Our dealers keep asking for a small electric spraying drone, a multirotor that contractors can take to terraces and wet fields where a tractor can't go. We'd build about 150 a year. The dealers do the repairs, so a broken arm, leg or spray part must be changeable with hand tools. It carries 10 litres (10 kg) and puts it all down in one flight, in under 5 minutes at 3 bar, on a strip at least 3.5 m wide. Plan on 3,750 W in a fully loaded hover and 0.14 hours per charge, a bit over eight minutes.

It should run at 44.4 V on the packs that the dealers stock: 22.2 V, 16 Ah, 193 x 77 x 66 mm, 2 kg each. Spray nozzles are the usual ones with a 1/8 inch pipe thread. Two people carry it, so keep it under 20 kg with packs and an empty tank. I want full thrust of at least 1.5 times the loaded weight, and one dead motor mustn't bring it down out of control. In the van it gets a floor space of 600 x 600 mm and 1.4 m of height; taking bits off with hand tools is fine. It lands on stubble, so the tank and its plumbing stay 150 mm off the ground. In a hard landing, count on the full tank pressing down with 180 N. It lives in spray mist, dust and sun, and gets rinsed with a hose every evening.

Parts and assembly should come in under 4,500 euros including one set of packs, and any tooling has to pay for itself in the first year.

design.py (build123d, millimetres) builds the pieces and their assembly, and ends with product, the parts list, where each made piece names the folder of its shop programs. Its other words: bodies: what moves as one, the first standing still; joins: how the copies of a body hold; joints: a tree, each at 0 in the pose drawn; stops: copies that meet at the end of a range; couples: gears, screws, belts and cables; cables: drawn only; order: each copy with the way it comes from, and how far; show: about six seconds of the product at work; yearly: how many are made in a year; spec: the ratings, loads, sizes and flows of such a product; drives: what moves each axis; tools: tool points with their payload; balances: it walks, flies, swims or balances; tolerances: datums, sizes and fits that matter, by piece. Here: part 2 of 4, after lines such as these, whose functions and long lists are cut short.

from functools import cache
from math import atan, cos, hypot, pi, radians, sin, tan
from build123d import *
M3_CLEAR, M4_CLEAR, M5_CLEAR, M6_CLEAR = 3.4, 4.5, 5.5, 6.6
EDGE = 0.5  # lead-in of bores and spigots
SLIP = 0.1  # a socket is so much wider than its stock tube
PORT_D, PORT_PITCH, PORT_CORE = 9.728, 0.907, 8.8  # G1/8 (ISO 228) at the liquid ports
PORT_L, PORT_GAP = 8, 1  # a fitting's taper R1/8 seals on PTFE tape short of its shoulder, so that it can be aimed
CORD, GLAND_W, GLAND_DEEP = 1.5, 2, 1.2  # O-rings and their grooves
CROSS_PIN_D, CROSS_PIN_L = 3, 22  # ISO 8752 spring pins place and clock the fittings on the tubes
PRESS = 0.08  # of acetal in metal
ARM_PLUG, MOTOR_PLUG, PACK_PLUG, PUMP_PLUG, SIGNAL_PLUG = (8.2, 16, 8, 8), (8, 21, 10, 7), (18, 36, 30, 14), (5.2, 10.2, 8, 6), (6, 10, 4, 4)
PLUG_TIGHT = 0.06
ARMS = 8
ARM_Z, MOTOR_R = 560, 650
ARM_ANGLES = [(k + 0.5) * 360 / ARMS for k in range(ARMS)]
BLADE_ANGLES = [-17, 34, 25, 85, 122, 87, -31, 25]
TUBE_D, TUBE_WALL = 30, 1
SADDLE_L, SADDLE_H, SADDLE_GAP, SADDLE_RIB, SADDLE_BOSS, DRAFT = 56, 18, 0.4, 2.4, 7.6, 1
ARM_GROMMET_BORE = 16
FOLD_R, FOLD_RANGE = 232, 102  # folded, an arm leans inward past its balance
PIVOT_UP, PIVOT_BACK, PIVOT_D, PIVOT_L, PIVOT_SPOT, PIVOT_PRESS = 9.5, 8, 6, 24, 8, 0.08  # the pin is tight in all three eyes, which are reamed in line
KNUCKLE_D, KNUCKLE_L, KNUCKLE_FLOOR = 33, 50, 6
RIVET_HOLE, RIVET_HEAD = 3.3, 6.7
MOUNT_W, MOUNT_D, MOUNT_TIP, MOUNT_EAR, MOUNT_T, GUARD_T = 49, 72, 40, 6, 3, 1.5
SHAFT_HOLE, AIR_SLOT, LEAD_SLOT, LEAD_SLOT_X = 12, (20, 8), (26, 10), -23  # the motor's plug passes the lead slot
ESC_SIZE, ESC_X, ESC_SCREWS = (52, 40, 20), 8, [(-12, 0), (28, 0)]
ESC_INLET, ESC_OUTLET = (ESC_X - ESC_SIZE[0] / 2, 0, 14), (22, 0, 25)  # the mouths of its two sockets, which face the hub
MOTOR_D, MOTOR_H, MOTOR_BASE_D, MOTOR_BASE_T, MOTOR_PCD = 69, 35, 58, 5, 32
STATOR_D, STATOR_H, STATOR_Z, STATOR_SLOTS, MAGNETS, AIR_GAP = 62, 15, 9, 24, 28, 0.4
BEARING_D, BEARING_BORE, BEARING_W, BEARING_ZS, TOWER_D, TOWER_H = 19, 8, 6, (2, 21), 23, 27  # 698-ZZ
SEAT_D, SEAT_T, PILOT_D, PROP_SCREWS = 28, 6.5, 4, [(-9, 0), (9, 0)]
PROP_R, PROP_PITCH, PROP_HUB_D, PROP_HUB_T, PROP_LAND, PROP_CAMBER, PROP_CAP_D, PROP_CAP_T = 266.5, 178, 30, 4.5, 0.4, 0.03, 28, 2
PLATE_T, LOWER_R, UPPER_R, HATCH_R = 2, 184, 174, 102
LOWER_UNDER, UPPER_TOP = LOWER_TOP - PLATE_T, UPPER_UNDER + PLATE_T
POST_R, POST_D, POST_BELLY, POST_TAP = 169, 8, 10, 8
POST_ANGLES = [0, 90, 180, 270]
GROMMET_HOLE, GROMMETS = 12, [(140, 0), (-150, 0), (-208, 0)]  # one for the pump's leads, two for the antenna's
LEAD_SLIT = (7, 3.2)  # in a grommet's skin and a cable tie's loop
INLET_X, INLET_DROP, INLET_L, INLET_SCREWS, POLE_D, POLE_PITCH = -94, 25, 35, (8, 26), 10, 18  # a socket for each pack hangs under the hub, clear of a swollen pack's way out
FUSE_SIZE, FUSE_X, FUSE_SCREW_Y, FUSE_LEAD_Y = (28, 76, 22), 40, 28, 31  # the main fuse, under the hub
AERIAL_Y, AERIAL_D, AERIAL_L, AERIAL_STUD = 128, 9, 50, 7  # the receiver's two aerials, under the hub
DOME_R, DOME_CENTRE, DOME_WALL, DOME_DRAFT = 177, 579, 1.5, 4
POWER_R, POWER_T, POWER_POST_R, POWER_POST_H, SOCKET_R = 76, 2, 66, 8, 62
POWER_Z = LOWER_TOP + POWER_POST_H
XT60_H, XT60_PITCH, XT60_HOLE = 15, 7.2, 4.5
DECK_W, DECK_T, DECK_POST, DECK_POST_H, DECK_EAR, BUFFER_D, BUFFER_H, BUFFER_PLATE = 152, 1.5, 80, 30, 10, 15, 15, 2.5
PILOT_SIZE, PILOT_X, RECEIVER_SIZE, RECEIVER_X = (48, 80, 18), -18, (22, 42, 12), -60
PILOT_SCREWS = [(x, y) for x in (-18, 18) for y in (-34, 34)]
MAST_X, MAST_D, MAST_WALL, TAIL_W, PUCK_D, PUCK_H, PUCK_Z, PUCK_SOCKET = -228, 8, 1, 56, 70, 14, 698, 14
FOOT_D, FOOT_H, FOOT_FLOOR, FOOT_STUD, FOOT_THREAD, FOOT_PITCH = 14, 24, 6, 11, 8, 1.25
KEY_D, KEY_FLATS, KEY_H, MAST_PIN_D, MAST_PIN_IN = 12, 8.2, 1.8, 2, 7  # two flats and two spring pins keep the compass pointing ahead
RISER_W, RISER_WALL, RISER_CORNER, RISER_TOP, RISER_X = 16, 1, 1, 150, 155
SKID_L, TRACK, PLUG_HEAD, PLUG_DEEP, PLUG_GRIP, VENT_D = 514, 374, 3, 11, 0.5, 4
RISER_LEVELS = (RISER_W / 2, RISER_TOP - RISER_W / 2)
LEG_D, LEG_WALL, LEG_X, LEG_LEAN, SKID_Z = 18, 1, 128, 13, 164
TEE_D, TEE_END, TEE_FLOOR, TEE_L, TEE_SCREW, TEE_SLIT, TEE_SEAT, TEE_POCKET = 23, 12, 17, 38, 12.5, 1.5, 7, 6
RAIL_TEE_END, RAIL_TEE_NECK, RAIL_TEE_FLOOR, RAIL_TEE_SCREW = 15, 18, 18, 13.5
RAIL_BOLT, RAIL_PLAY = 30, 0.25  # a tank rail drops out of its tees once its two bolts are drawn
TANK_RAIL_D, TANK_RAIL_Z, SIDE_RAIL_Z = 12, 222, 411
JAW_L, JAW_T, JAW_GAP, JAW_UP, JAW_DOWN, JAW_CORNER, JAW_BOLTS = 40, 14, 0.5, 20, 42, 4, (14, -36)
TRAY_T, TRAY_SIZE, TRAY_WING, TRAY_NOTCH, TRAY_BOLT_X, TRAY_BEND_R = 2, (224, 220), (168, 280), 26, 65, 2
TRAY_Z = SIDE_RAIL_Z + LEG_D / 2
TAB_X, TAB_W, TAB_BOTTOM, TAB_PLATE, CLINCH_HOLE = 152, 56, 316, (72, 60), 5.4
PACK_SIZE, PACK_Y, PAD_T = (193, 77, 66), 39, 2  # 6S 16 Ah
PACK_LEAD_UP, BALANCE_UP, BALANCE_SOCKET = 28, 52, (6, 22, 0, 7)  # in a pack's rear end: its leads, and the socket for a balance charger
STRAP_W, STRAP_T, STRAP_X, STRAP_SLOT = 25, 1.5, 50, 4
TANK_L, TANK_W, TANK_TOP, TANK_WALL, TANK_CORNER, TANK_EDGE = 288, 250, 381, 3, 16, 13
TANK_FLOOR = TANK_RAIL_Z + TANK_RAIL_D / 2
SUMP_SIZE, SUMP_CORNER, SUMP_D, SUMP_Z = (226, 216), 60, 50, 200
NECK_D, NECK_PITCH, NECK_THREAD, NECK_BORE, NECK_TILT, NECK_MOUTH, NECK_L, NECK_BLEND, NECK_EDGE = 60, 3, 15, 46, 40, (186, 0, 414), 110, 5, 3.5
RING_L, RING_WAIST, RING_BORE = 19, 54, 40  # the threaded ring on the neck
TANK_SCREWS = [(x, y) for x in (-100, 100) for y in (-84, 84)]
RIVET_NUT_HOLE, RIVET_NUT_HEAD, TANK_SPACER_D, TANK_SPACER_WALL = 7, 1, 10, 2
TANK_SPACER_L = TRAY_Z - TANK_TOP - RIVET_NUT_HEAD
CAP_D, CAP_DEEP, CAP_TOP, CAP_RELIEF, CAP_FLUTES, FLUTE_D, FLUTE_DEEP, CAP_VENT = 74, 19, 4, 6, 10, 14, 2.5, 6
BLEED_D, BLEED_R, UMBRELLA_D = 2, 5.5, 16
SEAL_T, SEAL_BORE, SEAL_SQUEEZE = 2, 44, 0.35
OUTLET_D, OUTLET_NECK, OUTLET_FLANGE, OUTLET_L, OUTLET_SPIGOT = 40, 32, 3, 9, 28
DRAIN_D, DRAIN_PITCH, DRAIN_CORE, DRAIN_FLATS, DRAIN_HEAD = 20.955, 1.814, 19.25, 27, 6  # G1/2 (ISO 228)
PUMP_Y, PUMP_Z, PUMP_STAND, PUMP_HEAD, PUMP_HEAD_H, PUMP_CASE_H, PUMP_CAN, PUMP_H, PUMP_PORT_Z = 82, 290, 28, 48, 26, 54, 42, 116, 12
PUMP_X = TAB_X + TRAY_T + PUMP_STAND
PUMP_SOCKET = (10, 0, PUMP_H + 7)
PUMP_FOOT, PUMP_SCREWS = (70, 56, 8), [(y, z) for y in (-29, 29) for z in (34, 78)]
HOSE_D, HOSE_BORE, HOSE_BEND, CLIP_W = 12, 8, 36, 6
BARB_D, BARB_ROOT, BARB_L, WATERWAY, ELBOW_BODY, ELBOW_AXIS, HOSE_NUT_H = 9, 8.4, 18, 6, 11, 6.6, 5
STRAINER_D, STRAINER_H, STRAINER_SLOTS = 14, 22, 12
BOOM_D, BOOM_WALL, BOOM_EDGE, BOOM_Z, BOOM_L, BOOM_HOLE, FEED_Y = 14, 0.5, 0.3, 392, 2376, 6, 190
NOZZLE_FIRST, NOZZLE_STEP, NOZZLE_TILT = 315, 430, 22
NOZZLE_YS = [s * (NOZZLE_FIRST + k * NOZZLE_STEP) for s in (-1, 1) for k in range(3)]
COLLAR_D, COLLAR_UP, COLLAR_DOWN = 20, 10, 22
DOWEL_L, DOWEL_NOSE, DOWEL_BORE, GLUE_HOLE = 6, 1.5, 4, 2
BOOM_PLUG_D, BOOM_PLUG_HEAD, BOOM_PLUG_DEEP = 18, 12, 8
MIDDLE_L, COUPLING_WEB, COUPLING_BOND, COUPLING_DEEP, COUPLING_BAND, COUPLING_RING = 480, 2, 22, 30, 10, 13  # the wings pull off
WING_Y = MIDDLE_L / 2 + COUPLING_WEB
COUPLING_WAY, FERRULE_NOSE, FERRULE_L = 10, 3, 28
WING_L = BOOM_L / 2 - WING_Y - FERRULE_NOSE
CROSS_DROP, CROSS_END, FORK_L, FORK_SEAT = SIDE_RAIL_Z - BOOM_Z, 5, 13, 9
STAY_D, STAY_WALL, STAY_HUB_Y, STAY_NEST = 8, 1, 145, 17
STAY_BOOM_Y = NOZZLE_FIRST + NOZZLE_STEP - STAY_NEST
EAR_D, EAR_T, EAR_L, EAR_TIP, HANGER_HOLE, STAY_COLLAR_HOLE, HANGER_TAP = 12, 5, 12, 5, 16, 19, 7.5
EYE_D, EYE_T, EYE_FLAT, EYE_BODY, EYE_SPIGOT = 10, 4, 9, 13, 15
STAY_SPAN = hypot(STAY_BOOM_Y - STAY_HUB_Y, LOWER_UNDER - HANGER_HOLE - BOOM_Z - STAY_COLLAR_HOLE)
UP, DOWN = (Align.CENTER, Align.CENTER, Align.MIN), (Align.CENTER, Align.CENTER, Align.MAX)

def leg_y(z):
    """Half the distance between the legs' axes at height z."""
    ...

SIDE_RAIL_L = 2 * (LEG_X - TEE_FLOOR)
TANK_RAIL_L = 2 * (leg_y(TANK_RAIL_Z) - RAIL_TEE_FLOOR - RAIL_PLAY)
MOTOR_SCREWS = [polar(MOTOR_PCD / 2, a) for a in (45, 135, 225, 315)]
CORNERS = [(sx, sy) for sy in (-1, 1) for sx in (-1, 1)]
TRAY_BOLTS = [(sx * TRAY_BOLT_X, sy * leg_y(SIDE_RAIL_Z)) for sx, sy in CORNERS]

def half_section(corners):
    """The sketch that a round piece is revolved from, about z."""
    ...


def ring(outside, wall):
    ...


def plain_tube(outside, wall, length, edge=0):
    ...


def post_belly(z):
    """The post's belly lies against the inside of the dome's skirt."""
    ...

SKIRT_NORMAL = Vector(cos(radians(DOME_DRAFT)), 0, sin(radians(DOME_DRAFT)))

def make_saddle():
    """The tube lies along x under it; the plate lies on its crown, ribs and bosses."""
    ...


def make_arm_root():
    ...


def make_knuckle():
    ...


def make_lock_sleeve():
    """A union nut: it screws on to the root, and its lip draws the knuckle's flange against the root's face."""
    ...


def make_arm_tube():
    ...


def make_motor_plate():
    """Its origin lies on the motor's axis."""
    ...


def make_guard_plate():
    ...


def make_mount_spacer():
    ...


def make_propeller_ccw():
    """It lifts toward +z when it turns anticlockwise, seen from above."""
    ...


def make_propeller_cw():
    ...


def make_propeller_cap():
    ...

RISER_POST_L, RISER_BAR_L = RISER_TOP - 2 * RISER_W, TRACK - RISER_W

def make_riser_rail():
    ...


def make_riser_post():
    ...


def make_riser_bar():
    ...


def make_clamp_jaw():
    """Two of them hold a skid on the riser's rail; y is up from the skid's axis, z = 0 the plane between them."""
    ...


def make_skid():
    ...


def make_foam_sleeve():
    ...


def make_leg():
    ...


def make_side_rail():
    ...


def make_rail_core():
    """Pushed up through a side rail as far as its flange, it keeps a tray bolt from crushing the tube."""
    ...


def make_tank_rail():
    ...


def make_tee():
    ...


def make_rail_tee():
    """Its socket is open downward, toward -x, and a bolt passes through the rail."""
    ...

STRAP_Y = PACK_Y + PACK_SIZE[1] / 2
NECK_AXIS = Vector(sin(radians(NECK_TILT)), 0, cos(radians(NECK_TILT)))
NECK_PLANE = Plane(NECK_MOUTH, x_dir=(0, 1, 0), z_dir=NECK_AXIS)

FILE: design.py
@cache
def tank_body(inset):
    """The shut shape of the tank, so far inside its skin; it stands in the craft's coordinates."""
    end, side, floor, top = TANK_L / 2 - inset, TANK_W / 2 - inset, TANK_FLOOR + inset, TANK_TOP - inset
    with BuildPart() as body:
        with BuildSketch(Plane.XZ):
            with Locations((0, (floor + top) / 2)):
                RectangleRounded(2 * end, top - floor, TANK_CORNER - inset)
        extrude(amount=side, both=True)
        fillet(body.faces().filter_by(Plane.XZ).edges(), TANK_EDGE - inset)
        with BuildSketch(Plane.XY.offset(floor)):  # the sump
            RectangleRounded(*SUMP_SIZE, SUMP_CORNER)
        with BuildSketch(Plane.XY.offset(SUMP_Z + inset)):
            RectangleRounded(SUMP_D, SUMP_D, SUMP_D * 0.4)
        loft(ruled=True)
        with Locations(NECK_PLANE.offset(-RING_L - inset)):
            Cylinder(NECK_D / 2 - inset, NECK_L, align=DOWN)
        fillet(body.edges(Select.NEW), NECK_BLEND + inset)
        fillet(body.faces().sort_by(Axis((0, 0, 0), NECK_AXIS))[-1].edges(), NECK_EDGE - inset)
    return body.part


def make_tank():
    with BuildPart() as tank:
        add(tank_body(0))
        add(tank_body(TANK_WALL), mode=Mode.SUBTRACT)
        with Locations(NECK_PLANE.offset(-RING_L)):
            Hole(NECK_BORE / 2, 2 * TANK_WALL)
        with Locations(*[(x, y, TANK_TOP) for x, y in TANK_SCREWS]):
            Hole(RIVET_NUT_HOLE / 2, 2 * TANK_WALL)
        with Locations((0, 0, SUMP_Z)):
            Cylinder(OUTLET_SPIGOT / 2, 4 * TANK_WALL, mode=Mode.SUBTRACT)
    return tank.part


def make_tank_spacer():
    return plain_tube(TANK_SPACER_D, TANK_SPACER_WALL, TANK_SPACER_L)


RING_OUTLINE = [(RING_BORE / 2, 0, EDGE), (NECK_D / 2, 0, 1.8), (NECK_D / 2, -NECK_THREAD), (RING_WAIST / 2, -NECK_THREAD), (RING_WAIST / 2, -RING_L),
                ((NECK_BORE - SLIP) / 2, -RING_L), ((NECK_BORE - SLIP) / 2, -RING_L - TANK_WALL, EDGE), (RING_BORE / 2, -RING_L - TANK_WALL)]


def make_neck_ring():
    """Spin-welded on the tank's neck; z = 0 is its mouth, and the cap runs on its thread M60 x 3."""
    with BuildPart() as neck:
        revolve(half_section(RING_OUTLINE), Axis.Z)
    return neck.part


CAP_CEILING = SEAL_T - SEAL_SQUEEZE
CAP_OUTLINE = [(CAP_VENT / 2, CAP_CEILING + CAP_TOP), (CAP_D / 2, CAP_CEILING + CAP_TOP, 1.5), (CAP_D / 2, CAP_CEILING - CAP_DEEP, EDGE), (NECK_D / 2, CAP_CEILING - CAP_DEEP),
               (NECK_D / 2, CAP_CEILING - CAP_RELIEF), (NECK_D / 2 + 0.5, CAP_CEILING - CAP_RELIEF), (NECK_D / 2 + 0.5, CAP_CEILING), (CAP_VENT / 2, CAP_CEILING)]
FLUTE_R = (CAP_D + FLUTE_D) / 2 - FLUTE_DEEP


def make_filler_cap():
    """z = 0 is the neck's mouth; the hole in its middle takes the vent valve, whose umbrella covers the two bleed holes."""
    with BuildPart() as cap:
        revolve(half_section(CAP_OUTLINE), Axis.Z)
        with PolarLocations(FLUTE_R, CAP_FLUTES):
            Cylinder(FLUTE_D / 2, 4 * CAP_DEEP, mode=Mode.SUBTRACT)
        with PolarLocations(BLEED_R, 2):
            Cylinder(BLEED_D / 2, 4 * CAP_DEEP, mode=Mode.SUBTRACT)
    return cap.part


def make_cap_seal():
    return plain_tube(NECK_D + 1, (NECK_D + 1 - SEAL_BORE) / 2, SEAL_T)


OUTLET_OUTLINE = [(DRAIN_D / 2, -OUTLET_L), (OUTLET_NECK / 2, -OUTLET_L, EDGE), (OUTLET_NECK / 2, -OUTLET_FLANGE), (OUTLET_D / 2, -OUTLET_FLANGE), (OUTLET_D / 2, 0),
                  ((OUTLET_SPIGOT - SLIP) / 2, 0), ((OUTLET_SPIGOT - SLIP) / 2, TANK_WALL, EDGE), (DRAIN_D / 2, TANK_WALL)]


def make_tank_outlet():
    """Spin-welded under the sump; the strainer screws into it from below, and is the drain plug."""
    with BuildPart() as outlet:
        revolve(half_section(OUTLET_OUTLINE), Axis.Z)
    return outlet.part


# ---------------------------------------------------------------- boom

FEED_PORT, WING_PORTS = MIDDLE_L / 2 + FEED_Y, [y - WING_Y - FERRULE_NOSE for y in NOZZLE_YS if y > 0]


def make_boom():
    """The boom's middle, which stays on the craft when the wings are off."""
    with BuildPart() as boom:
        add(plain_tube(BOOM_D, BOOM_WALL, MIDDLE_L, BOOM_EDGE))
        with Locations(Plane((0, 0, FEED_PORT), z_dir=(1, 0, 0))):
            Cylinder(BOOM_HOLE / 2, BOOM_D, align=UP, mode=Mode.SUBTRACT)
    return boom.part


def make_boom_wing():
    with BuildPart() as wing:
        add(plain_tube(BOOM_D, BOOM_WALL, WING_L, BOOM_EDGE))
        with Locations(*[Plane((0, 0, z), z_dir=(1, 0, 0)) for z in WING_PORTS]):
            Cylinder(BOOM_HOLE / 2, BOOM_D, align=UP, mode=Mode.SUBTRACT)
    return wing.part


FERRULE_OUTLINE = [(COUPLING_WAY / 2, -FERRULE_NOSE), (BOOM_D / 2, -FERRULE_NOSE, 1), (BOOM_D / 2, 0), ((BOOM_D + PRESS) / 2 - BOOM_WALL, 0),
                   ((BOOM_D + PRESS) / 2 - BOOM_WALL, FERRULE_L, EDGE), (COUPLING_WAY / 2, FERRULE_L)]


def make_wing_ferrule():
    """Pressed into a wing's inner end: it leads it past the O-ring, and backs the tube under the set screw."""
    with BuildPart() as ferrule:
        revolve(half_section(FERRULE_OUTLINE), Axis.Z)
    return ferrule.part


COUPLING_D, COUPLING_SCREW, COUPLING_END = BOOM_D + 2 * CROSS_END, COUPLING_DEEP - COUPLING_BAND / 2, -COUPLING_WEB - COUPLING_BOND
COUPLING_OUTLINE = [((BOOM_D + SLIP) / 2, COUPLING_END, EDGE), (COLLAR_D / 2, COUPLING_END, EDGE), (COLLAR_D / 2, COUPLING_DEEP - COUPLING_BAND - 2),
                    (COUPLING_D / 2, COUPLING_DEEP - COUPLING_BAND), (COUPLING_D / 2, COUPLING_DEEP, EDGE), ((BOOM_D + SLIP) / 2, COUPLING_DEEP, EDGE), ((BOOM_D + SLIP) / 2, 0),
                    (COUPLING_WAY / 2, 0), (COUPLING_WAY / 2, -COUPLING_WEB), ((BOOM_D + SLIP) / 2, -COUPLING_WEB)]


def make_boom_coupling():
    """Bonded on the boom's middle; a wing plugs in past an O-ring as far as z = 0, and a set screw holds it."""
    with BuildPart() as coupling:
        revolve(half_section(COUPLING_OUTLINE), Axis.Z)
        with Locations((0, 0, COUPLING_RING)):
            Cylinder(BOOM_D / 2 + GLAND_DEEP, GLAND_W, mode=Mode.SUBTRACT)
        with Locations(Plane((0, 0, COUPLING_SCREW), z_dir=(1, 0, 0))):
            Cylinder(4 / 2, COUPLING_D, align=UP, mode=Mode.SUBTRACT)
    return coupling.part


CROSS_TOP, CROSS_BOTTOM, FORK_SCREW = LEG_D / 2 + CROSS_END, -CROSS_DROP - FORK_L, -CROSS_DROP - (BOOM_D + SLIP + M3_CLEAR) / 2
CROSS_OUTLINE = [(0, CROSS_BOTTOM), (TEE_D / 2, CROSS_BOTTOM, 2), (TEE_D / 2, CROSS_TOP, 2), (0, CROSS_TOP)]


def make_cross_clamp():
    """Pinned and set-screwed on the side rail, along x; the boom goes up into its fork, along y, which a screw under it draws shut."""
    with BuildPart() as clamp:
        revolve(half_section(CROSS_OUTLINE), Axis.Z)
        Cylinder((LEG_D + SLIP) / 2, 2 * TEE_D, rotation=(0, 90, 0), mode=Mode.SUBTRACT)
        Cylinder(CROSS_PIN_D / 2, 2 * TEE_D, rotation=(90, 0, 0), mode=Mode.SUBTRACT)
        Cylinder(4 / 2, 2 * CROSS_TOP, align=UP, mode=Mode.SUBTRACT)
        with BuildSketch(Plane.XZ):
            SlotCenterPoint((0, CROSS_BOTTOM), (0, -CROSS_DROP), BOOM_D + SLIP)
        extrude(amount=TEE_D, both=True, mode=Mode.SUBTRACT)
        with Locations(Plane((0, 0, FORK_SCREW), z_dir=(1, 0, 0))):
            Cylinder(3 / 2, TEE_D, align=DOWN, mode=Mode.SUBTRACT)
            Cylinder(M3_CLEAR / 2, TEE_D, align=UP, mode=Mode.SUBTRACT)
            with Locations((0, 0, FORK_SEAT)):
                Cylinder(TEE_POCKET / 2, TEE_D, align=UP, mode=Mode.SUBTRACT)
    return clamp.part


COLLAR_OUTLINE = [(0, -COLLAR_DOWN), (COLLAR_D / 2, -COLLAR_DOWN, EDGE), (COLLAR_D / 2, COLLAR_UP, 1.5), (0, COLLAR_UP)]


def make_port_collar():
    """Slid dry over a hole in the boom, dowelled there, and bonded through the hole in its top; a nozzle or the feed hose's barb screws into it."""
    with BuildPart() as collar:
        revolve(half_section(COLLAR_OUTLINE), Axis.Z)
        Cylinder((BOOM_D + SLIP) / 2, 2 * COLLAR_D, rotation=(90, 0, 0), mode=Mode.SUBTRACT)
        Cylinder(PORT_CORE / 2, COLLAR_DOWN, align=DOWN, mode=Mode.SUBTRACT)
        with Locations((0, 0, -COLLAR_DOWN)):
            Cylinder(PORT_D / 2, COLLAR_DOWN / 2, align=UP, mode=Mode.SUBTRACT)
        Cylinder(GLUE_HOLE / 2, COLLAR_UP, align=UP, mode=Mode.SUBTRACT)
    return collar.part


DOWEL_OUTLINE = [(DOWEL_BORE / 2, -DOWEL_L), ((PORT_CORE + PRESS) / 2, -DOWEL_L), ((PORT_CORE + PRESS) / 2, 0, EDGE), ((BOOM_HOLE - SLIP) / 2, 0),
                 ((BOOM_HOLE - SLIP) / 2, DOWEL_NOSE, 0.3), (DOWEL_BORE / 2, DOWEL_NOSE)]


def make_port_dowel():
    """Pressed through a collar's port into the boom's hole: it places and aims the collar, and keeps the glue out of the waterway."""
    with BuildPart() as dowel:
        revolve(half_section(DOWEL_OUTLINE), Axis.Z)
    return dowel.part


BOOM_PLUG_OUTLINE = [(0, -BOOM_PLUG_DEEP), ((BOOM_D - SLIP) / 2 - BOOM_WALL, -BOOM_PLUG_DEEP, EDGE), ((BOOM_D - SLIP) / 2 - BOOM_WALL, 0), (BOOM_PLUG_D / 2, 0),
                     (BOOM_PLUG_D / 2, BOOM_PLUG_HEAD, 2), (0, BOOM_PLUG_HEAD)]


def make_boom_plug():
    """Bonded in a wing's tip; with its screw plug out, the boom is flushed from end to end."""
    with BuildPart() as plug:
        revolve(half_section(BOOM_PLUG_OUTLINE), Axis.Z)
        with Locations((0, 0, BOOM_PLUG_HEAD)):
            Hole(PORT_CORE / 2)
            Hole(PORT_D / 2, PORT_L + 2)
    return plug.part


def ear_waste(hole_z, thick, reach):
    """What is cut from a round end to leave a flat ear across x, with its bolt hole; the flats begin reach below the hole."""
    with BuildPart() as waste:
        with Locations(*[(s * (thick + EAR_D) / 2, 0, hole_z - reach) for s in (-1, 1)]):
            Box(EAR_D, 2 * EAR_D, 2 * EAR_L, align=UP)
        with Locations((0, 0, hole_z)):
            Cylinder(M3_CLEAR / 2, EAR_D, rotation=(0, 90, 0))
    return waste.part


HANGER_OUTLINE = [(0, 0), (EAR_D / 2, 0, EDGE), (EAR_D / 2, HANGER_HOLE + EAR_TIP, 2), (0, HANGER_HOLE + EAR_TIP)]
STAY_COLLAR_OUTLINE = [(0, -COLLAR_UP), (COLLAR_D / 2, -COLLAR_UP, 1.5), (COLLAR_D / 2, COLLAR_UP + 1, 1.5), (EAR_D / 2, COLLAR_UP + 1),
                       (EAR_D / 2, STAY_COLLAR_HOLE + EAR_TIP, 2), (0, STAY_COLLAR_HOLE + EAR_TIP)]
EYE_OUTLINE = [(0, -EYE_BODY - EYE_SPIGOT), ((STAY_D - SLIP) / 2 - STAY_WALL, -EYE_BODY - EYE_SPIGOT, EDGE), ((STAY_D - SLIP) / 2 - STAY_WALL, -EYE_BODY), (EYE_D / 2, -EYE_BODY),
               (EYE_D / 2, EAR_TIP, 2), (0, EAR_TIP)]


def make_stay_hanger():
    with BuildPart() as hanger:
        revolve(half_section(HANGER_OUTLINE), Axis.Z)
        add(ear_waste(HANGER_HOLE, EAR_T, EAR_L - EAR_TIP), mode=Mode.SUBTRACT)
        Cylinder(3 / 2, HANGER_TAP, align=UP, mode=Mode.SUBTRACT)
    return hanger.part


def make_stay_collar():
    """The hollow in its +y side nests on the middle port collar, which places it and keeps its ear upright."""
    with BuildPart() as collar:
        revolve(half_section(STAY_COLLAR_OUTLINE), Axis.Z)
        add(ear_waste(STAY_COLLAR_HOLE, EAR_T, EAR_L - EAR_TIP), mode=Mode.SUBTRACT)
        with Locations((0, STAY_NEST)):
            Cylinder(COLLAR_D / 2, 2 * COLLAR_D, mode=Mode.SUBTRACT)
        Cylinder((BOOM_D + SLIP) / 2, 2 * COLLAR_D, rotation=(90, 0, 0), mode=Mode.SUBTRACT)
    return collar.part


def make_stay_eye():
    with BuildPart() as eye:
        revolve(half_section(EYE_OUTLINE), Axis.Z)
        add(ear_waste(0, EYE_T, EYE_FLAT), mode=Mode.SUBTRACT)
    return eye.part


STAY_L = STAY_SPAN - 2 * EYE_BODY


def make_stay():
    return plain_tube(STAY_D, STAY_WALL, STAY_L)


# ---------------------------------------------------------------- bought units

def make_motor_base():
    with BuildPart() as base:
        with BuildSketch():
            Circle(MOTOR_BASE_D / 2)
            with PolarLocations(-LEAD_SLOT_X, 4):
                SlotOverall(*AIR_SLOT, rotation=90, mode=Mode.SUBTRACT)
            with Locations(*MOTOR_SCREWS):
                Circle(4 / 2, mode=Mode.SUBTRACT)
        extrude(amount=MOTOR_BASE_T)
        Cylinder(TOWER_D / 2, TOWER_H, align=UP)
        Cylinder(BEARING_D / 2 - 1.5, TOWER_H, align=UP, mode=Mode.SUBTRACT)
        Cylinder(BEARING_D / 2, BEARING_ZS[0] + BEARING_W, align=UP, mode=Mode.SUBTRACT)
        with Locations((0, 0, BEARING_ZS[1])):
            Cylinder(BEARING_D / 2, BEARING_W, align=UP, mode=Mode.SUBTRACT)
    return base.part


def make_motor_windings():
    with BuildPart() as stator:
        with BuildSketch(Plane.XY.offset(STATOR_Z)):
            Circle(STATOR_D / 2)
            Circle(TOWER_D / 2, mode=Mode.SUBTRACT)
        extrude(amount=STATOR_H)
        with BuildSketch(Plane.XY.offset(STATOR_Z - 2.5)):  # the coils' heads
            Circle(STATOR_D / 2 - 2)
            Circle(STATOR_D / 2 - 12, mode=Mode.SUBTRACT)
        extrude(amount=STATOR_H + 5)
        with PolarLocations(STATOR_D / 2, STATOR_SLOTS, 180 / STATOR_SLOTS):
            Box(20, 1, 2 * MOTOR_H, mode=Mode.SUBTRACT)
    return stator.part


def make_motor_bearing():
    with BuildPart() as bearing:
        extrude(ring(BEARING_D, (BEARING_D - BEARING_BORE) / 2), amount=BEARING_W)
        with BuildSketch(Plane.XY, Plane.XY.offset(BEARING_W)):  # the shields
            add(ring(BEARING_D - 3, 2.5))
        extrude(amount=0.4, both=True, mode=Mode.SUBTRACT)
    return bearing.part


def make_motor_bell():
    rim, yoke, shaft, lid = MOTOR_D / 2, MOTOR_D / 2 - 1.4, BEARING_BORE / 2 - 0.02, MOTOR_H - SEAT_T
    with BuildPart() as bell:
        revolve(half_section([(0, 1), (shaft + 1.2, 1), (shaft + 1.2, BEARING_ZS[0] - 0.05), (shaft, BEARING_ZS[0] - 0.05), (shaft, TOWER_H + 0.05), (shaft + 1.2, TOWER_H + 0.05),
                              (shaft + 1.2, lid), (SEAT_D / 2, lid), (SEAT_D / 2 + 2, lid + 2), (yoke, lid - 0.5), (yoke, MOTOR_BASE_T + 1), (rim, MOTOR_BASE_T + 1), (rim, lid + 1.5, 1),
                              (SEAT_D / 2, MOTOR_H - 2), (SEAT_D / 2, MOTOR_H), (PILOT_D / 2, MOTOR_H),
                              (PILOT_D / 2, MOTOR_H + PROP_HUB_T + 1.5, 0.4), (0, MOTOR_H + PROP_HUB_T + 1.5)]), Axis.Z)
        with BuildSketch(Plane.XY.offset(STATOR_Z)):  # the magnets
            add(ring(MOTOR_D - 1, (MOTOR_D - 1 - STATOR_D) / 2 - AIR_GAP))
            with PolarLocations(STATOR_D / 2, MAGNETS):
                Rectangle(4, 1.2, mode=Mode.SUBTRACT)
        extrude(amount=STATOR_H)
        with BuildSketch(Plane.XY.offset(lid - 1)):  # air windows between six spokes
            with PolarLocations(SEAT_D / 2 + 9.5, 6, 30):
                RectangleRounded(11, 15, 4)
            with Locations(*PROP_SCREWS):
                Circle(3 / 2)
        extrude(amount=SEAT_T + 1, mode=Mode.SUBTRACT)
    return bell.part


def key_outline(plug, inset=0):
    """A plug's section: two corners are cut off at its minus pole, toward -y, so that it goes in one way only."""
    thick, wide = plug[0] - 2 * inset, plug[1] - 2 * inset
    with BuildSketch() as outline:
        Rectangle(thick, wide)
        chamfer(outline.vertices().group_by(Axis.Y)[0], thick / 3)
    return outline.sketch


def plug_nose(plug, tight=0):
    """What goes into a socket's shroud, whose mouth lies on z = 0."""
    with BuildPart() as nose:
        extrude(key_outline(plug, plug[0] / 7 - tight / 2), amount=-plug[3])
    return nose.part


def keyed_plug(plug):
    with BuildPart() as body:
        extrude(key_outline(plug), amount=plug[2])
        add(plug_nose(plug, PLUG_TIGHT))
    return body.part


def facing_back(mouth):
    """A socket that lies flat and opens toward -x."""
    return Plane(mouth, x_dir=(0, 0, 1), z_dir=(-1, 0, 0))


def make_speed_controller():
    end, roof = ESC_X + ESC_SIZE[0] / 2, ESC_OUTLET[2] + MOTOR_PLUG[0] / 2 + 1
    with BuildPart() as esc:
        with BuildSketch():
            with Locations((ESC_X, 0)):
                RectangleRounded(*ESC_SIZE[:2], 4)
        extrude(amount=ESC_SIZE[2])
        with Locations((ESC_X, 0, ESC_SIZE[2])), GridLocations(1, 7, 1, 5):  # cooling ribs
            Box(ESC_SIZE[0] / 2, 4, 8, mode=Mode.SUBTRACT)
        with Locations((ESC_OUTLET[0], 0)):
            Box(end - ESC_OUTLET[0], MOTOR_PLUG[1] + 2, roof, align=(Align.MIN, Align.CENTER, Align.MIN))
        for mouth, plug in ((ESC_INLET, ARM_PLUG), (ESC_OUTLET, MOTOR_PLUG)):
            with Locations(facing_back(mouth)):
                add(plug_nose(plug), mode=Mode.SUBTRACT)
        with Locations(*ESC_SCREWS):
            Cylinder(3 / 2, 6, align=UP, mode=Mode.SUBTRACT)
    return esc.part


def make_arm_socket():
    with BuildPart() as socket:
        extrude(key_outline(ARM_PLUG), amount=XT60_H)
        with Locations((0, 0, XT60_H)):
            add(plug_nose(ARM_PLUG), mode=Mode.SUBTRACT)
        with Locations((0, -XT60_PITCH / 2), (0, XT60_PITCH / 2)):  # the solder pins
            Cylinder(XT60_HOLE / 2 - 0.1, POWER_T + 1.5, align=DOWN)
    return socket.part


POLES = [(0, s * POLE_PITCH / 2, -PACK_PLUG[3]) for s in (-1, 1)]


def make_battery_socket():
    """The craft's half: two pins deep in a keyed shroud, whose mouth is z = 0; its foot, toward +x, is screwed under the hub."""
    with BuildPart() as socket:
        extrude(key_outline(PACK_PLUG), amount=-INLET_L)
        with Locations((0, 0, -sum(INLET_SCREWS) / 2)):
            Box(INLET_DROP, 10, INLET_SCREWS[1] - INLET_SCREWS[0] + 8, align=(Align.MIN, Align.CENTER, Align.CENTER))
        add(plug_nose(PACK_PLUG), mode=Mode.SUBTRACT)
        with Locations(*POLES):
            Cylinder(POLE_D / 2, PACK_PLUG[3] - 3, align=UP)
        with Locations(*[Plane((INLET_DROP, 0, -back), z_dir=(1, 0, 0)) for back in INLET_SCREWS]):
            Hole(3 / 2, 8)
    return socket.part


def make_battery_plug():
    """The pack's half: its live contacts are two sockets, sunk in the keyed nose."""
    with BuildPart() as plug:
        add(keyed_plug(PACK_PLUG))
        with Locations(*POLES):
            Cylinder(POLE_D / 2, PACK_PLUG[3], align=UP, mode=Mode.SUBTRACT)
    return plug.part


def cased_unit(size, corner):
    with BuildPart() as case:
        Box(*size, align=UP)
        fillet(case.edges().filter_by(Axis.Z), corner)
        chamfer(case.faces().sort_by(Axis.Z)[-1].edges(), 1)
    return case.part


PILOT_PORTS = [(x, y) for x in (-14, 14) for y in (-30, -18, -6, 6, 18, 30)]


def make_flight_controller():
    with BuildPart() as case:
        add(cased_unit(PILOT_SIZE, 5))
        with Locations(*[(x, y, PILOT_SIZE[2]) for x, y in PILOT_PORTS]):
            add(plug_nose(SIGNAL_PLUG), mode=Mode.SUBTRACT)
        with Locations(*PILOT_SCREWS):
            Cylinder(3 / 2, 6, align=UP, mode=Mode.SUBTRACT)
    return case.part


def make_receiver():
    return cased_unit(RECEIVER_SIZE, 3)


def make_aerial():
    """Its shoulder lies on z = 0, under the plate."""
    with BuildPart() as aerial:
        Cylinder(AERIAL_D / 2, AERIAL_L, align=DOWN)
        fillet(aerial.edges().group_by(Axis.Z)[0], 3)
        with BuildSketch():
            RegularPolygon(10 / 2, 6, major_radius=False)
        extrude(amount=-4)
        Cylinder(6 / 2, AERIAL_STUD, align=UP)
    return aerial.part


def make_antenna():
    with BuildPart() as puck:
        Cylinder(PUCK_D / 2, PUCK_H, align=UP)
        fillet(puck.edges().group_by(Axis.Z)[-1], 8)
        chamfer(puck.edges().group_by(Axis.Z)[0], 2)
        Cylinder(FOOT_D / 2, PUCK_SOCKET, align=DOWN)
        Cylinder((MAST_D + SLIP) / 2, PUCK_SOCKET, align=DOWN, mode=Mode.SUBTRACT)
        with Locations((0, 0, -MAST_PIN_IN)):
            Cylinder(MAST_PIN_D / 2, 2 * FOOT_D, rotation=(90, 0, 0), mode=Mode.SUBTRACT)
    return puck.part


def make_battery():
    with BuildPart() as pack:
        Box(*PACK_SIZE, align=UP)
        fillet(pack.edges().filter_by(Axis.X), 4)
        with Locations(facing_back((-PACK_SIZE[0] / 2, 0, BALANCE_UP))):
            add(plug_nose(BALANCE_SOCKET), mode=Mode.SUBTRACT)
    return pack.part


def make_main_fuse():
    """A covered holder; its back lies on z = 0, under the plate."""
    with BuildPart() as holder:
        Box(*FUSE_SIZE, align=DOWN)
        fillet(holder.edges().filter_by(Axis.Y).group_by(Axis.Z)[0], 4)
        with Locations((0, -FUSE_SCREW_Y), (0, FUSE_SCREW_Y)):
            Hole(3 / 2, 8)
    return holder.part


def make_strap():
    """A loop round both packs and under the tray; z = 0 is the tray's underside."""
    inside = (2 * STRAP_Y, TRAY_T + PAD_T + PACK_SIZE[2])
    with BuildPart() as strap:
        with BuildSketch(Plane.YZ) as loop:
            with Locations((0, inside[1] / 2)):
                Rectangle(*inside)
            fillet(loop.vertices().group_by(Axis.Y)[-1], 4)
            packs = loop.sketch_local
            offset(amount=STRAP_T)
            add(packs, mode=Mode.SUBTRACT)
        extrude(amount=STRAP_W / 2, both=True)
    return strap.part


def barb():
    """A tail for a hose of 8 bore, along z."""
    step = BARB_L / 5
    teeth = [p for k in range(1, 5) for p in ((BARB_ROOT / 2, k * step), (BARB_D / 2, k * step))]
    with BuildPart() as tail:
        revolve(half_section([(0, 0), (BARB_ROOT / 2, 0), *teeth, (BARB_ROOT / 2, BARB_L), (0, BARB_L)]), Axis.Z)
    return tail.part


PUMP_SHAFT, PUMP_ROOM = 5, (PUMP_HEAD_H + 4, PUMP_H - 5)


def make_pump():
    """Valve head below, dry eccentric case and motor above; the ports lie along y and the foot toward -x."""
    with BuildPart() as pump:
        with BuildSketch():
            RectangleRounded(PUMP_HEAD, PUMP_HEAD, 8)
        extrude(amount=PUMP_HEAD_H)
        Cylinder(PUMP_HEAD / 2 - 1, PUMP_CASE_H, align=UP)
        Cylinder(PUMP_CAN / 2, PUMP_H, align=UP)
        chamfer(pump.edges().group_by(Axis.Z)[-1], 2)
        with BuildSketch(Plane.YZ.offset(-PUMP_STAND)):
            with Locations((0, (PUMP_SCREWS[0][1] + PUMP_SCREWS[1][1]) / 2)):
                RectangleRounded(*PUMP_FOOT[:2], 5)
            with Locations(*PUMP_SCREWS):
                Circle(M4_CLEAR / 2, mode=Mode.SUBTRACT)
        extrude(amount=PUMP_FOOT[2])
        with Locations(*[Plane((0, s * PUMP_HEAD / 2, PUMP_PORT_Z), z_dir=(0, s, 0)) for s in (-1, 1)]):
            add(barb())
        with Locations((0, 0, PUMP_PORT_Z)):
            Cylinder(WATERWAY / 2, 3 * PUMP_HEAD, rotation=(90, 0, 0), mode=Mode.SUBTRACT)
        with Locations((0, 0, PUMP_ROOM[0])):
            Cylinder(PUMP_CAN / 2 - 7, PUMP_ROOM[1] - PUMP_ROOM[0], align=UP, mode=Mode.SUBTRACT)
        with Locations((0, 0, PUMP_ROOM[0] - 4)):
            Cylinder(PUMP_SHAFT / 2 + 0.02, PUMP_H, align=UP, mode=Mode.SUBTRACT)
        with Locations(PUMP_SOCKET):
            Box(PUMP_PLUG[0] + 2, PUMP_PLUG[1] + 2, PUMP_SOCKET[2] - PUMP_H, align=DOWN)
            add(plug_nose(PUMP_PLUG), mode=Mode.SUBTRACT)
    return pump.part


def make_pump_rotor():
    with BuildPart() as rotor:
        with Locations((0, 0, PUMP_ROOM[0] - 3.9)):
            Cylinder(PUMP_SHAFT / 2, PUMP_H - PUMP_ROOM[0] + 3, align=UP)
        with Locations((1.5, 0, PUMP_ROOM[0] + 4)):  # the eccentric
            Cylinder(8, 8, align=UP)
        with Locations((0, 0, PUMP_CASE_H + 6)):  # armature and commutator
            Cylinder(PUMP_CAN / 2 - 7.5, 36, align=UP)
            Cylinder(5, PUMP_ROOM[1] - PUMP_CASE_H - 6.1, align=UP)
    return rotor.part


def make_hose_elbow():
    with BuildPart() as elbow:
        Box(ELBOW_BODY, ELBOW_BODY, 1.1 * ELBOW_BODY, align=UP)
        chamfer(elbow.edges().filter_by(Axis.Z), 1)
        Cylinder(PORT_D / 2, PORT_L, align=DOWN)
        with Locations(Plane((ELBOW_BODY / 2, 0, ELBOW_AXIS), z_dir=(1, 0, 0))):
            add(barb())
        with Locations(Plane((-WATERWAY / 2 - 0.5, 0, ELBOW_AXIS), z_dir=(1, 0, 0))):
            Cylinder(WATERWAY / 2, 3 * BARB_L, align=UP, mode=Mode.SUBTRACT)
        with Locations((0, 0, ELBOW_AXIS)):
            Cylinder(WATERWAY / 2 - 0.1, 3 * PORT_L, align=DOWN, mode=Mode.SUBTRACT)
    return elbow.part


def make_hose_barb():
    with BuildPart() as fitting:
        with BuildSketch():
            RegularPolygon(14 / 2, 6, major_radius=False)
        extrude(amount=HOSE_NUT_H)
        Cylinder(PORT_D / 2, PORT_L, align=DOWN)
        with Locations((0, 0, HOSE_NUT_H)):
            add(barb())
        Cylinder(WATERWAY / 2, 4 * BARB_L, mode=Mode.SUBTRACT)
    return fitting.part


def make_sump_strainer():
    """A plug with the strainer on top and a port below; z = 0 seats under the outlet."""
    with BuildPart() as strainer:
        with BuildSketch():
            RegularPolygon(DRAIN_FLATS / 2, 6, major_radius=False)
        extrude(amount=-DRAIN_HEAD)
        Cylinder(DRAIN_D / 2, DRAIN_L, align=UP)
        Cylinder(STRAINER_D / 2, DRAIN_L + STRAINER_H, align=UP)
        chamfer(strainer.edges().group_by(Axis.Z)[-1], 1)
        with Locations((0, 0, -DRAIN_HEAD)):
            Cylinder(PORT_D / 2, PORT_L + 2, align=UP, mode=Mode.SUBTRACT)
        Cylinder(WATERWAY / 2, 2 * DRAIN_L, align=UP, mode=Mode.SUBTRACT)
        with Locations((0, 0, DRAIN_L + 0.5)):
            Cylinder(STRAINER_D / 2 - 1.2, STRAINER_H - 3, align=UP, mode=Mode.SUBTRACT)
        with Locations((0, 0, DRAIN_L + 1)), PolarLocations(STRAINER_D / 2, STRAINER_SLOTS):
            Box(4, 1, STRAINER_H - 4, align=UP, mode=Mode.SUBTRACT)
    return strainer.part


def make_vent_valve():
    """A duckbill that lets air in, and an umbrella that lifts off the cap's bleed holes to let pressure out; z = 0 is the cap's top."""
    neck, bill = CAP_VENT / 2 + 0.1, -CAP_TOP - 8
    with BuildPart() as valve:
        revolve(half_section([(1.8, 1.2), (4, 1.2), (UMBRELLA_D / 2, 0.4), (UMBRELLA_D / 2, 0), (neck, 0), (neck, -CAP_TOP), (neck + 0.5, -CAP_TOP), (neck - 0.3, -CAP_TOP - 2), (neck - 0.3, bill),
                              (0, bill), (0, bill + 4), (1.8, -CAP_TOP - 1)]), Axis.Z)
        with BuildSketch(Plane.XZ):  # the lips
            Polygon((0.6, bill), (neck, bill), (neck, bill + 6), align=None)
            mirror(about=Plane.YZ)
        extrude(amount=CAP_VENT, both=True, mode=Mode.SUBTRACT)
        with Locations((0, 0, bill)):
            Box(0.3, CAP_VENT / 2, -bill, mode=Mode.SUBTRACT)
    return valve.part


DRAIN_L, DRAIN_Z, FITTING_Z = OUTLET_L + TANK_WALL, SUMP_Z - OUTLET_L, BOOM_Z - COLLAR_DOWN - PORT_GAP
ELBOW_Z, PORT_Z, FEED_Z = DRAIN_Z - DRAIN_HEAD - PORT_GAP - ELBOW_AXIS, PUMP_Z + PUMP_PORT_Z, FITTING_Z - HOSE_NUT_H
SUCTION_WAY = [(ELBOW_BODY / 2 + 1, 0, ELBOW_Z), (PUMP_X, 0, ELBOW_Z), (PUMP_X, 0, PORT_Z), (PUMP_X, PUMP_Y - PUMP_HEAD / 2 - 1, PORT_Z)]
DELIVERY_WAY = [(PUMP_X, PUMP_Y + PUMP_HEAD / 2 + 1, PORT_Z), (PUMP_X, FEED_Y, PORT_Z), (0, FEED_Y, PORT_Z), (0, FEED_Y, FEED_Z - 1)]


def hose(way):
    with BuildPart() as tube:
        with BuildLine() as path:
            FilletPolyline(*way, radius=HOSE_BEND)
        with BuildSketch(Plane(way[0], z_dir=Vector(way[1]) - Vector(way[0]))):
            add(ring(HOSE_D, (HOSE_D - HOSE_BORE) / 2))
        sweep(path=path.wire())
    return tube.part


def make_suction_hose():
    return hose(SUCTION_WAY)


def make_delivery_hose():
    return hose(DELIVERY_WAY)


def make_hose_clip():
    with BuildPart() as clip:
        Cylinder(HOSE_D / 2 + 0.4, CLIP_W)
        with Locations((-HOSE_D / 2 - 1, 0)):  # the crimped ear
            Box(4, 4, CLIP_W)
        Cylinder(HOSE_D / 2 - 0.3, CLIP_W, mode=Mode.SUBTRACT)
    return clip.part


NOZZLE_VALVE, NOZZLE_REACH = 54, 48
NOZZLE_SPOUT = Plane((0, 0, -NOZZLE_VALVE), x_dir=(0, 1, 0), z_dir=(sin(radians(NOZZLE_TILT)), 0, -cos(radians(NOZZLE_TILT))))

def make_nozzle():
    """Strainer nut, anti-drip valve with its cap toward -x, and the tip's cap on a swivel; z = 0 is the shoulder under its thread."""
    with BuildPart() as nozzle:
        revolve(half_section([(0, PORT_L), (PORT_D / 2, PORT_L, EDGE), (PORT_D / 2, 0), (9, 0), (9, -5),
                              (17, -5, 4), (17, -31, 5), (10, -31), (10, -NOZZLE_VALVE), (0, -NOZZLE_VALVE)]), Axis.Z)
        with PolarLocations(18, 8):
            Cylinder(2.5, 80, mode=Mode.SUBTRACT)
        with Locations(Plane((0, 0, -NOZZLE_VALVE), z_dir=(-1, 0, 0))):
            add(revolve(half_section([(0, -13), (13, -13, 4), (13, 8), (17, 8, 1), (17, 24, 3), (0, 24)]), Axis.Z, mode=Mode.PRIVATE))
        with Locations(NOZZLE_SPOUT):
            add(revolve(half_section([(0, 0), (8, 0), (8, 26), (15, 26, 3), (15, NOZZLE_REACH - 3, 3),
                                      (5, NOZZLE_REACH - 3), (5, NOZZLE_REACH, 1), (0, NOZZLE_REACH)]), Axis.Z, mode=Mode.PRIVATE))
            Cylinder(2.4, NOZZLE_REACH - 3, align=UP, mode=Mode.SUBTRACT)
            Cylinder(0.75, NOZZLE_REACH, align=UP, mode=Mode.SUBTRACT)
            with Locations((0, 0, NOZZLE_REACH)):  # the fan's slot, along the boom
                Box(12, 1.2, 2.4, mode=Mode.SUBTRACT)
        with Locations((0, 0, PORT_L)):
            Cylinder(2.6, PORT_L + NOZZLE_VALVE + 2, align=DOWN, mode=Mode.SUBTRACT)
    return nozzle.part


# ---------------------------------------------------------------- standard parts

def make_cap_screw(d, length):
    """ISO 4762"""
    head, key = {3: (5.5, 2.5), 4: (7, 3), 5: (8.5, 4)}[d]
    with BuildPart() as screw:
        revolve(half_section([(0, -length), (d / 2, -length, 0.12 * d), (d / 2, 0), (head / 2, 0), (head / 2, d, 0.1 * d), (0, d)]), Axis.Z)
        with BuildSketch(Plane.XY.offset(d)):
            RegularPolygon(key / 2, 6, major_radius=False)
        extrude(amount=-0.55 * d, mode=Mode.SUBTRACT)
    return screw.part


def make_button_screw(d, length):
    """ISO 7380"""
    head, high, key = 1.9 * d, 0.55 * d, {3: 2, 4: 2.5}[d]
    with BuildPart() as screw:
        revolve(half_section([(0, -length), (d / 2, -length, 0.12 * d), (d / 2, 0), (head / 2, 0),
                              (head / 2, 0.15 * high), (0.45 * head, 0.45 * high), (0.23 * head, high), (0, high)]), Axis.Z)
        with BuildSketch(Plane.XY.offset(high)):
            RegularPolygon(key / 2, 6, major_radius=False)
        extrude(amount=-0.6 * high, mode=Mode.SUBTRACT)
    return screw.part


def make_set_screw():
    """ISO 4026 M4 x 5"""
    with BuildPart() as screw:
        revolve(half_section([(0, -CROSS_END), (2, -CROSS_END, 0.5), (2, 0), (0, 0)]), Axis.Z)
        with BuildSketch():
            RegularPolygon(1, 6, major_radius=False)
        extrude(amount=-2, mode=Mode.SUBTRACT)
    return screw.part


def make_flush_plug():
    """DIN 906 R1/8"""
    with BuildPart() as plug:
        revolve(half_section([(0, -PORT_L), (PORT_D / 2, -PORT_L, EDGE), (PORT_D / 2, 0, EDGE), (0, 0)]), Axis.Z)
        with BuildSketch():
            RegularPolygon(5 / 2, 6, major_radius=False)
        extrude(amount=-4, mode=Mode.SUBTRACT)
    return plug.part


def hexagon_bar(flats, length, bore):
    with BuildPart() as bar:
        with BuildSketch():
            RegularPolygon(flats / 2, 6, major_radius=False)
            Circle(bore / 2, mode=Mode.SUBTRACT)
        extrude(amount=length)
    return bar.part


def make_lock_nut(d):
    """ISO 10511"""
    flats = {3: 5.5, 4: 7}[d]
    with BuildPart() as nut:
        add(hexagon_bar(flats, 0.8 * d, d))
        with Locations((0, 0, 0.8 * d)):
            Cone(0.47 * flats, 0.4 * flats, 0.2 * d + 1, align=UP)
        Cylinder(d / 2, 4 * d, mode=Mode.SUBTRACT)
    return nut.part


WING_NUT_H = 5.2


def make_wing_nut():
    """M4, to the sizes of DIN 315"""
    with BuildPart() as nut:
        Cone(4, 3.2, WING_NUT_H, align=UP)
        with BuildSketch(Plane.XZ):
            Polygon((3, 1.8), (7.6, 4.8), (10, 9.2), (6.8, 10.4), (2.6, 5), align=None)
            mirror(about=Plane.YZ)
        extrude(amount=0.8, both=True)
        Cylinder(2, 30, mode=Mode.SUBTRACT)
    return nut.part


THUMB_L = 12


def make_thumb_screw():
    with BuildPart() as screw:
        revolve(half_section([(0, -THUMB_L), (2, -THUMB_L, 0.4), (2, 0), (4, 0), (4, 6), (8, 6, 0.4), (8, 9.5, 0.4), (0, 9.5)]), Axis.Z)
    return screw.part


def make_hinge_pin():
    """ISO 8750"""
    with BuildPart() as pin:
        Cylinder((PIVOT_D + PIVOT_PRESS) / 2, PIVOT_L, align=UP)
        chamfer(pin.edges().filter_by(GeomType.CIRCLE), 0.4)
        Cylinder(PIVOT_D / 3, PIVOT_L, align=UP, mode=Mode.SUBTRACT)
    return pin.part


def make_spring_pin(d, length):
    """ISO 8752"""
    with BuildPart() as pin:
        Cylinder(d / 2, length)
        chamfer(pin.edges().filter_by(GeomType.CIRCLE), 0.1 * d)
        Cylinder(0.3 * d, length, mode=Mode.SUBTRACT)
        with Locations((0, -d / 2)):
            Box(0.12 * d, d, length, mode=Mode.SUBTRACT)
    return pin.part


def make_arm_rivet():
    """ISO 15977, as set: it fills its hole, and its tail has swollen behind the tube's wall."""
    body, grip = RIVET_HOLE / 2, (KNUCKLE_D - TUBE_D) / 2 + TUBE_WALL + SLIP
    with BuildPart() as rivet:
        revolve(half_section([(0, 0.4), (1, 0.4), (1, 1.3), (2.2, 1.1), (RIVET_HEAD / 2, 0.5), (RIVET_HEAD / 2, 0), (body, 0), (body, -grip), (2.3, -grip - 0.6),
                              (2.3, -grip - 1.6), (1.5, -grip - 4), (0, -grip - 4)]), Axis.Z)
    return rivet.part


RIVET_NUT_THREAD = (-6, -14.5)


def make_rivet_nut():
    top, floor = RIVET_NUT_THREAD
    with BuildPart() as nut:
        revolve(half_section([(0, floor - 1.5), (3.45, floor - 1.5, 0.4), (3.45, 0), (5, 0), (5, RIVET_NUT_HEAD), (2.8, RIVET_NUT_HEAD), (2.8, top), (2.5, top), (2.5, floor), (0, floor)]), Axis.Z)
    return nut.part


def make_clinch_nut():
    """M4"""
    with BuildPart() as nut:
        revolve(half_section([(2, -0.9), (CLINCH_HOLE / 2, -0.9), (CLINCH_HOLE / 2, 0), (3.95, 0), (3.95, 2), (2, 2)]), Axis.Z)
    return nut.part


def make_o_ring(bore):
    with BuildPart() as o_ring:
        Torus((bore + CORD) / 2, CORD / 2)
    return o_ring.part


def make_cable_tie():
    """Drawn tight round the leads above a grommet, it takes a pull on them."""
    with BuildPart() as tie:
        with BuildSketch():
            SlotOverall(LEAD_SLIT[0] + 2, LEAD_SLIT[1] + 2, rotation=90)
            with Locations((LEAD_SLIT[1] / 2, 0)):
                Rectangle(4.5, 4.5, align=(Align.MIN, Align.CENTER))
            SlotOverall(*LEAD_SLIT, rotation=90, mode=Mode.SUBTRACT)
        extrude(amount=2.5)
    return tie.part


def open_grommet(bore):
    with BuildPart() as grommet:
        revolve(half_section([(bore / 2, -2), (8, -2, 0.7), (8, 0), (GROMMET_HOLE / 2, 0), (GROMMET_HOLE / 2, PLATE_T), (8, PLATE_T), (8, PLATE_T + 2, 0.7), (bore / 2, PLATE_T + 2)]), Axis.Z)
    return grommet.part


def make_grommet():
    with BuildPart() as grommet:
        add(open_grommet(8))
        with BuildSketch(Plane.XY.offset(PLATE_T + 2)):  # the skin
            Circle(GROMMET_HOLE / 2)
            SlotOverall(*LEAD_SLIT, rotation=90, mode=Mode.SUBTRACT)
        extrude(amount=-0.8)
    return grommet.part


def make_buffer():
    """Each stud stands on a steel hexagon, which a spanner holds while the nut is turned."""
    with BuildPart() as buffer:
        Cylinder(BUFFER_D / 2, BUFFER_H, align=UP)
        with BuildSketch(Plane.XY, Plane.XY.offset(BUFFER_H - BUFFER_PLATE)):
            RegularPolygon((BUFFER_D + 1) / 2, 6, major_radius=False)
        extrude(amount=BUFFER_PLATE)
        with Locations((0, 0, BUFFER_H / 2)):
            Cylinder(4 / 2, BUFFER_H + 16)
    return buffer.part


def tube_plug(head, stem, hollow):
    """A soft plug; the tube's end lies on z = 0 and the tube runs down from it."""
    with BuildPart() as plug:
        extrude(head, amount=PLUG_HEAD)
        fillet(plug.faces().sort_by(Axis.Z)[-1].edges(), 0.8)
        extrude(stem, amount=-PLUG_DEEP)
        chamfer(plug.faces().sort_by(Axis.Z)[0].edges(), 0.8)
        Cylinder(hollow / 2, PLUG_DEEP, align=DOWN, mode=Mode.SUBTRACT)
    return plug.part


def make_skid_plug():
    return tube_plug(Circle(LEG_D / 2), Circle((LEG_D + PLUG_GRIP) / 2 - LEG_WALL), 10)


def make_riser_plug():
    stem = RISER_W - 2 * RISER_WALL + PLUG_GRIP
    return tube_plug(RectangleRounded(RISER_W, RISER_W, RISER_CORNER), RectangleRounded(stem, stem, RISER_CORNER), 9)


def make_arm_grommet():
    """It keeps the leads off the edge of the arm's outer end."""
    stem, bore = TUBE_D / 2 - TUBE_WALL + PLUG_GRIP, ARM_GROMMET_BORE / 2
    with BuildPart() as grommet:
        revolve(half_section([(bore, 0), (bore, PLUG_HEAD, 0.8), (TUBE_D / 2, PLUG_HEAD, 0.8), (TUBE_D / 2, 0),
                              (stem, 0), (stem, -PLUG_DEEP, 0.8), (stem - 2.5, -PLUG_DEEP), (stem - 2.5, 0)]), Axis.Z)
    return grommet.part


# ---------------------------------------------------------------- places

def at(origin, z_dir=(0, 0, 1), x_dir=None):
    return Plane(origin, x_dir=x_dir, z_dir=z_dir).location


def under(x, y, z):
    """For what stands on a face that looks down."""
    return at((x, y, z), (0, 0, -1), (1, 0, 0))


def stands(k):
    """1 where the motor stands on arm k, -1 where it hangs under it."""
    return 1 if k % 2 == 0 else -1


def leg_way(sy):
    return Vector(0, -sy * sin(radians(LEG_LEAN)), cos(radians(LEG_LEAN)))


def on_leg(sx, sy, z):
    return Vector(sx * LEG_X, sy * leg_y(z), z)


FLIP = Rot(180, 0, 0)
EACH = range(ARMS)
ARM = [Pos(0, 0, ARM_Z) * Rot(0, 0, a) for a in ARM_ANGLES]
FOLD = [arm * at((FOLD_R, 0, 0), (1, 0, 0), (0, 0, 1)) for arm in ARM]
TIP = [ARM[k] * Pos(MOTOR_R, 0, 0) * (Location() if stands(k) > 0 else FLIP) for k in EACH]
MOTOR = [tip * Pos(0, 0, SADDLE_H + MOUNT_T) for tip in TIP]
ROTOR = [MOTOR[k] * Rot(0, 0, stands(k) * (BLADE_ANGLES[k] - ARM_ANGLES[k])) for k in EACH]
ARM_SOCKET = [Rot(0, 0, a) * Pos(SOCKET_R, 0, POWER_Z + POWER_T) for a in ARM_ANGLES]
SKID_TEE = [at(on_leg(sx, sy, SKID_Z), leg_way(sy), (sy, 0, 0)) for sx, sy in CORNERS]
SIDE_TEE = [at(on_leg(sx, sy, SIDE_RAIL_Z), (-sx, 0, 0), leg_way(sy) * sx * sy) for sx, sy in CORNERS]
RAIL_TEE = [at(on_leg(sx, sy, TANK_RAIL_Z), (0, -sy, 0), (0, 0, 1)) for sx, sy in CORNERS]
LEG_SOCKET = [at(on_leg(sx, sy, LOWER_UNDER), -leg_way(sy), (sy, 0, 0)) for sx, sy in CORNERS]
RISER_RAIL = [at((-sy * sz * SKID_L / 2, sy * TRACK / 2, z), (sy * sz, 0, 0), (0, -sy, 0)) for z, sz in zip(RISER_LEVELS, (-1, 1)) for sy in (-1, 1)]
JAW = [at((0, sy * TRACK / 2, SKID_Z), (0, sy * s, 0), (-sy * s, 0, 0)) for sy in (-1, 1) for s in (-1, 1)]
STAY_X = (EAR_T + EYE_T) / 2
STAY_END = [(Vector(STAY_X, s * STAY_HUB_Y, LOWER_UNDER - HANGER_HOLE), Vector(STAY_X, s * STAY_BOOM_Y, BOOM_Z + STAY_COLLAR_HOLE)) for s in (-1, 1)]
STAY_EYE = [at(a, a - b, (1, 0, 0)) for ends in STAY_END for a, b in (ends, ends[::-1])]
THUMB = [Rot(0, 0, a) * at(Vector(POST_R + post_belly(0), 0, ARM_Z) + SKIRT_NORMAL * (DOME_WALL + SLIP), SKIRT_NORMAL) for a in POST_ANGLES]
HOSE_END = [at(a, Vector(b) - Vector(a)) for way in (SUCTION_WAY, DELIVERY_WAY) for a, b in (way[:2], way[:1:-1])]
WING = [at((0, s * WING_Y, BOOM_Z), (0, s, 0), (0, 0, -1)) for s in (-1, 1)]
CROSS = [Pos(0, sy * leg_y(SIDE_RAIL_Z), SIDE_RAIL_Z) for sy in (-1, 1)]
INLET = [facing_back((INLET_X, s * PACK_Y, LOWER_UNDER - INLET_DROP)).location for s in (-1, 1)]
ESC = [tip * Pos(0, 0, -SADDLE_H) for tip in TIP]
ARM_PORTS, SUPPLY_PORT, ANTENNA_PORT, RECEIVER_PORT = (9, 11, 5, 4, 1, 0, 6, 7), 10, 3, 2  # of the flight controller
ACROSS = at((0, 0, 0), (0, 1, 0))
RAIL_BOLTS = [place * Pos(0, 0, RAIL_BOLT) * ACROSS for place in RAIL_TEE]

if __name__ == "__main__":
    saddle, tee, rail_tee, port_collar = make_saddle(), make_tee(), make_rail_tee(), make_port_collar()
    root, knuckle, sleeve, arm_tube = make_arm_root(), make_knuckle(), make_lock_sleeve(), make_arm_tube()
    motor_plate, guard_plate, spacer, esc = make_motor_plate(), make_guard_plate(), make_mount_spacer(), make_speed_controller()
    motor_base, windings, bearing, bell = make_motor_base(), make_motor_windings(), make_motor_bearing(), make_motor_bell()
    ccw, cw, prop_cap, nozzle = make_propeller_ccw(), make_propeller_cw(), make_propeller_cap(), make_nozzle()
    long_bolt, nut3, nut4 = make_cap_screw(3, 45), make_lock_nut(3), make_lock_nut(4)
    short3, medium3, short4 = make_button_screw(3, 5), make_button_screw(3, 8), make_button_screw(4, 8)
    standoff3, tee_screw, prop_screw = hexagon_bar(5.5, POWER_POST_H, 3), make_cap_screw(3, 16), make_cap_screw(3, 12)
    cross_pin, rivet, arm_plug, signal_plug = make_spring_pin(CROSS_PIN_D, CROSS_PIN_L), make_arm_rivet(), keyed_plug(ARM_PLUG), keyed_plug(SIGNAL_PLUG)
    assembly = Compound(children=[
        *[place * make_riser_rail() for place in RISER_RAIL],  # Riser rail
        *[Pos(sx * RISER_X, sy * TRACK / 2, RISER_W) * make_riser_post() for sx, sy in CORNERS],  # Riser post
        *[at((sx * RISER_X, -RISER_BAR_L / 2, z), (0, 1, 0), (1, 0, 0)) * make_riser_bar() for z in RISER_LEVELS for sx in (-1, 1)],  # Riser bar
        *[at((sx * SKID_L / 2, sy * TRACK / 2, z), (sx, 0, 0), (0, 0, 1)) * make_riser_plug() for z in RISER_LEVELS for sx, sy in CORNERS],  # Riser plug
        *[place * make_clamp_jaw() for place in JAW],  # Clamp jaw
        *[place * Pos(0, y, JAW_T) * make_cap_screw(4, 35) for place in JAW[::2] for y in JAW_BOLTS],  # Jaw bolt
        *[place * Pos(0, y, JAW_T) * make_wing_nut() for place in JAW[1::2] for y in JAW_BOLTS],  # Wing nut
        *[at((-SKID_L / 2, sy * TRACK / 2, SKID_Z), (1, 0, 0), leg_way(sy).cross(Vector(1, 0, 0))) * make_skid() for sy in (-1, 1)],  # Skid
        *[at((sx * (SKID_L / 2 - 4), sy * TRACK / 2, SKID_Z), (-sx, 0, 0)) * make_foam_sleeve() for sx, sy in CORNERS],  # Foam sleeve
        *[at((sx * SKID_L / 2, sy * TRACK / 2, SKID_Z), (sx, 0, 0)) * make_skid_plug() for sx, sy in CORNERS],  # Skid plug
        *[place * tee for place in SKID_TEE + SIDE_TEE],  # Tee
        *[place * rail_tee for place in RAIL_TEE],  # Rail tee
        *[place * Pos(0, TEE_SEAT, z) * ACROSS * tee_screw for places, z in ((SKID_TEE + SIDE_TEE, TEE_SCREW), (RAIL_TEE, RAIL_TEE_SCREW)) for place in places],  # Tee screw
        *[place * ACROSS * cross_pin for place in SKID_TEE + SIDE_TEE + RAIL_TEE + CROSS],  # Tee pin
        *[place * Pos(0, 0, TEE_FLOOR) * make_leg() for place in SKID_TEE],  # Leg
        *[at((-SIDE_RAIL_L / 2, sy * leg_y(SIDE_RAIL_Z), SIDE_RAIL_Z), (1, 0, 0), (0, 0, 1)) * make_side_rail() for sy in (-1, 1)],  # Side rail
        *[Pos(x, y, TRAY_Z - LEG_D) * make_rail_core() for x, y in TRAY_BOLTS],  # Rail core
        *[at((sx * LEG_X, -TANK_RAIL_L / 2, TANK_RAIL_Z), (0, 1, 0), (1, 0, 0)) * make_tank_rail() for sx in (-1, 1)],  # Tank rail
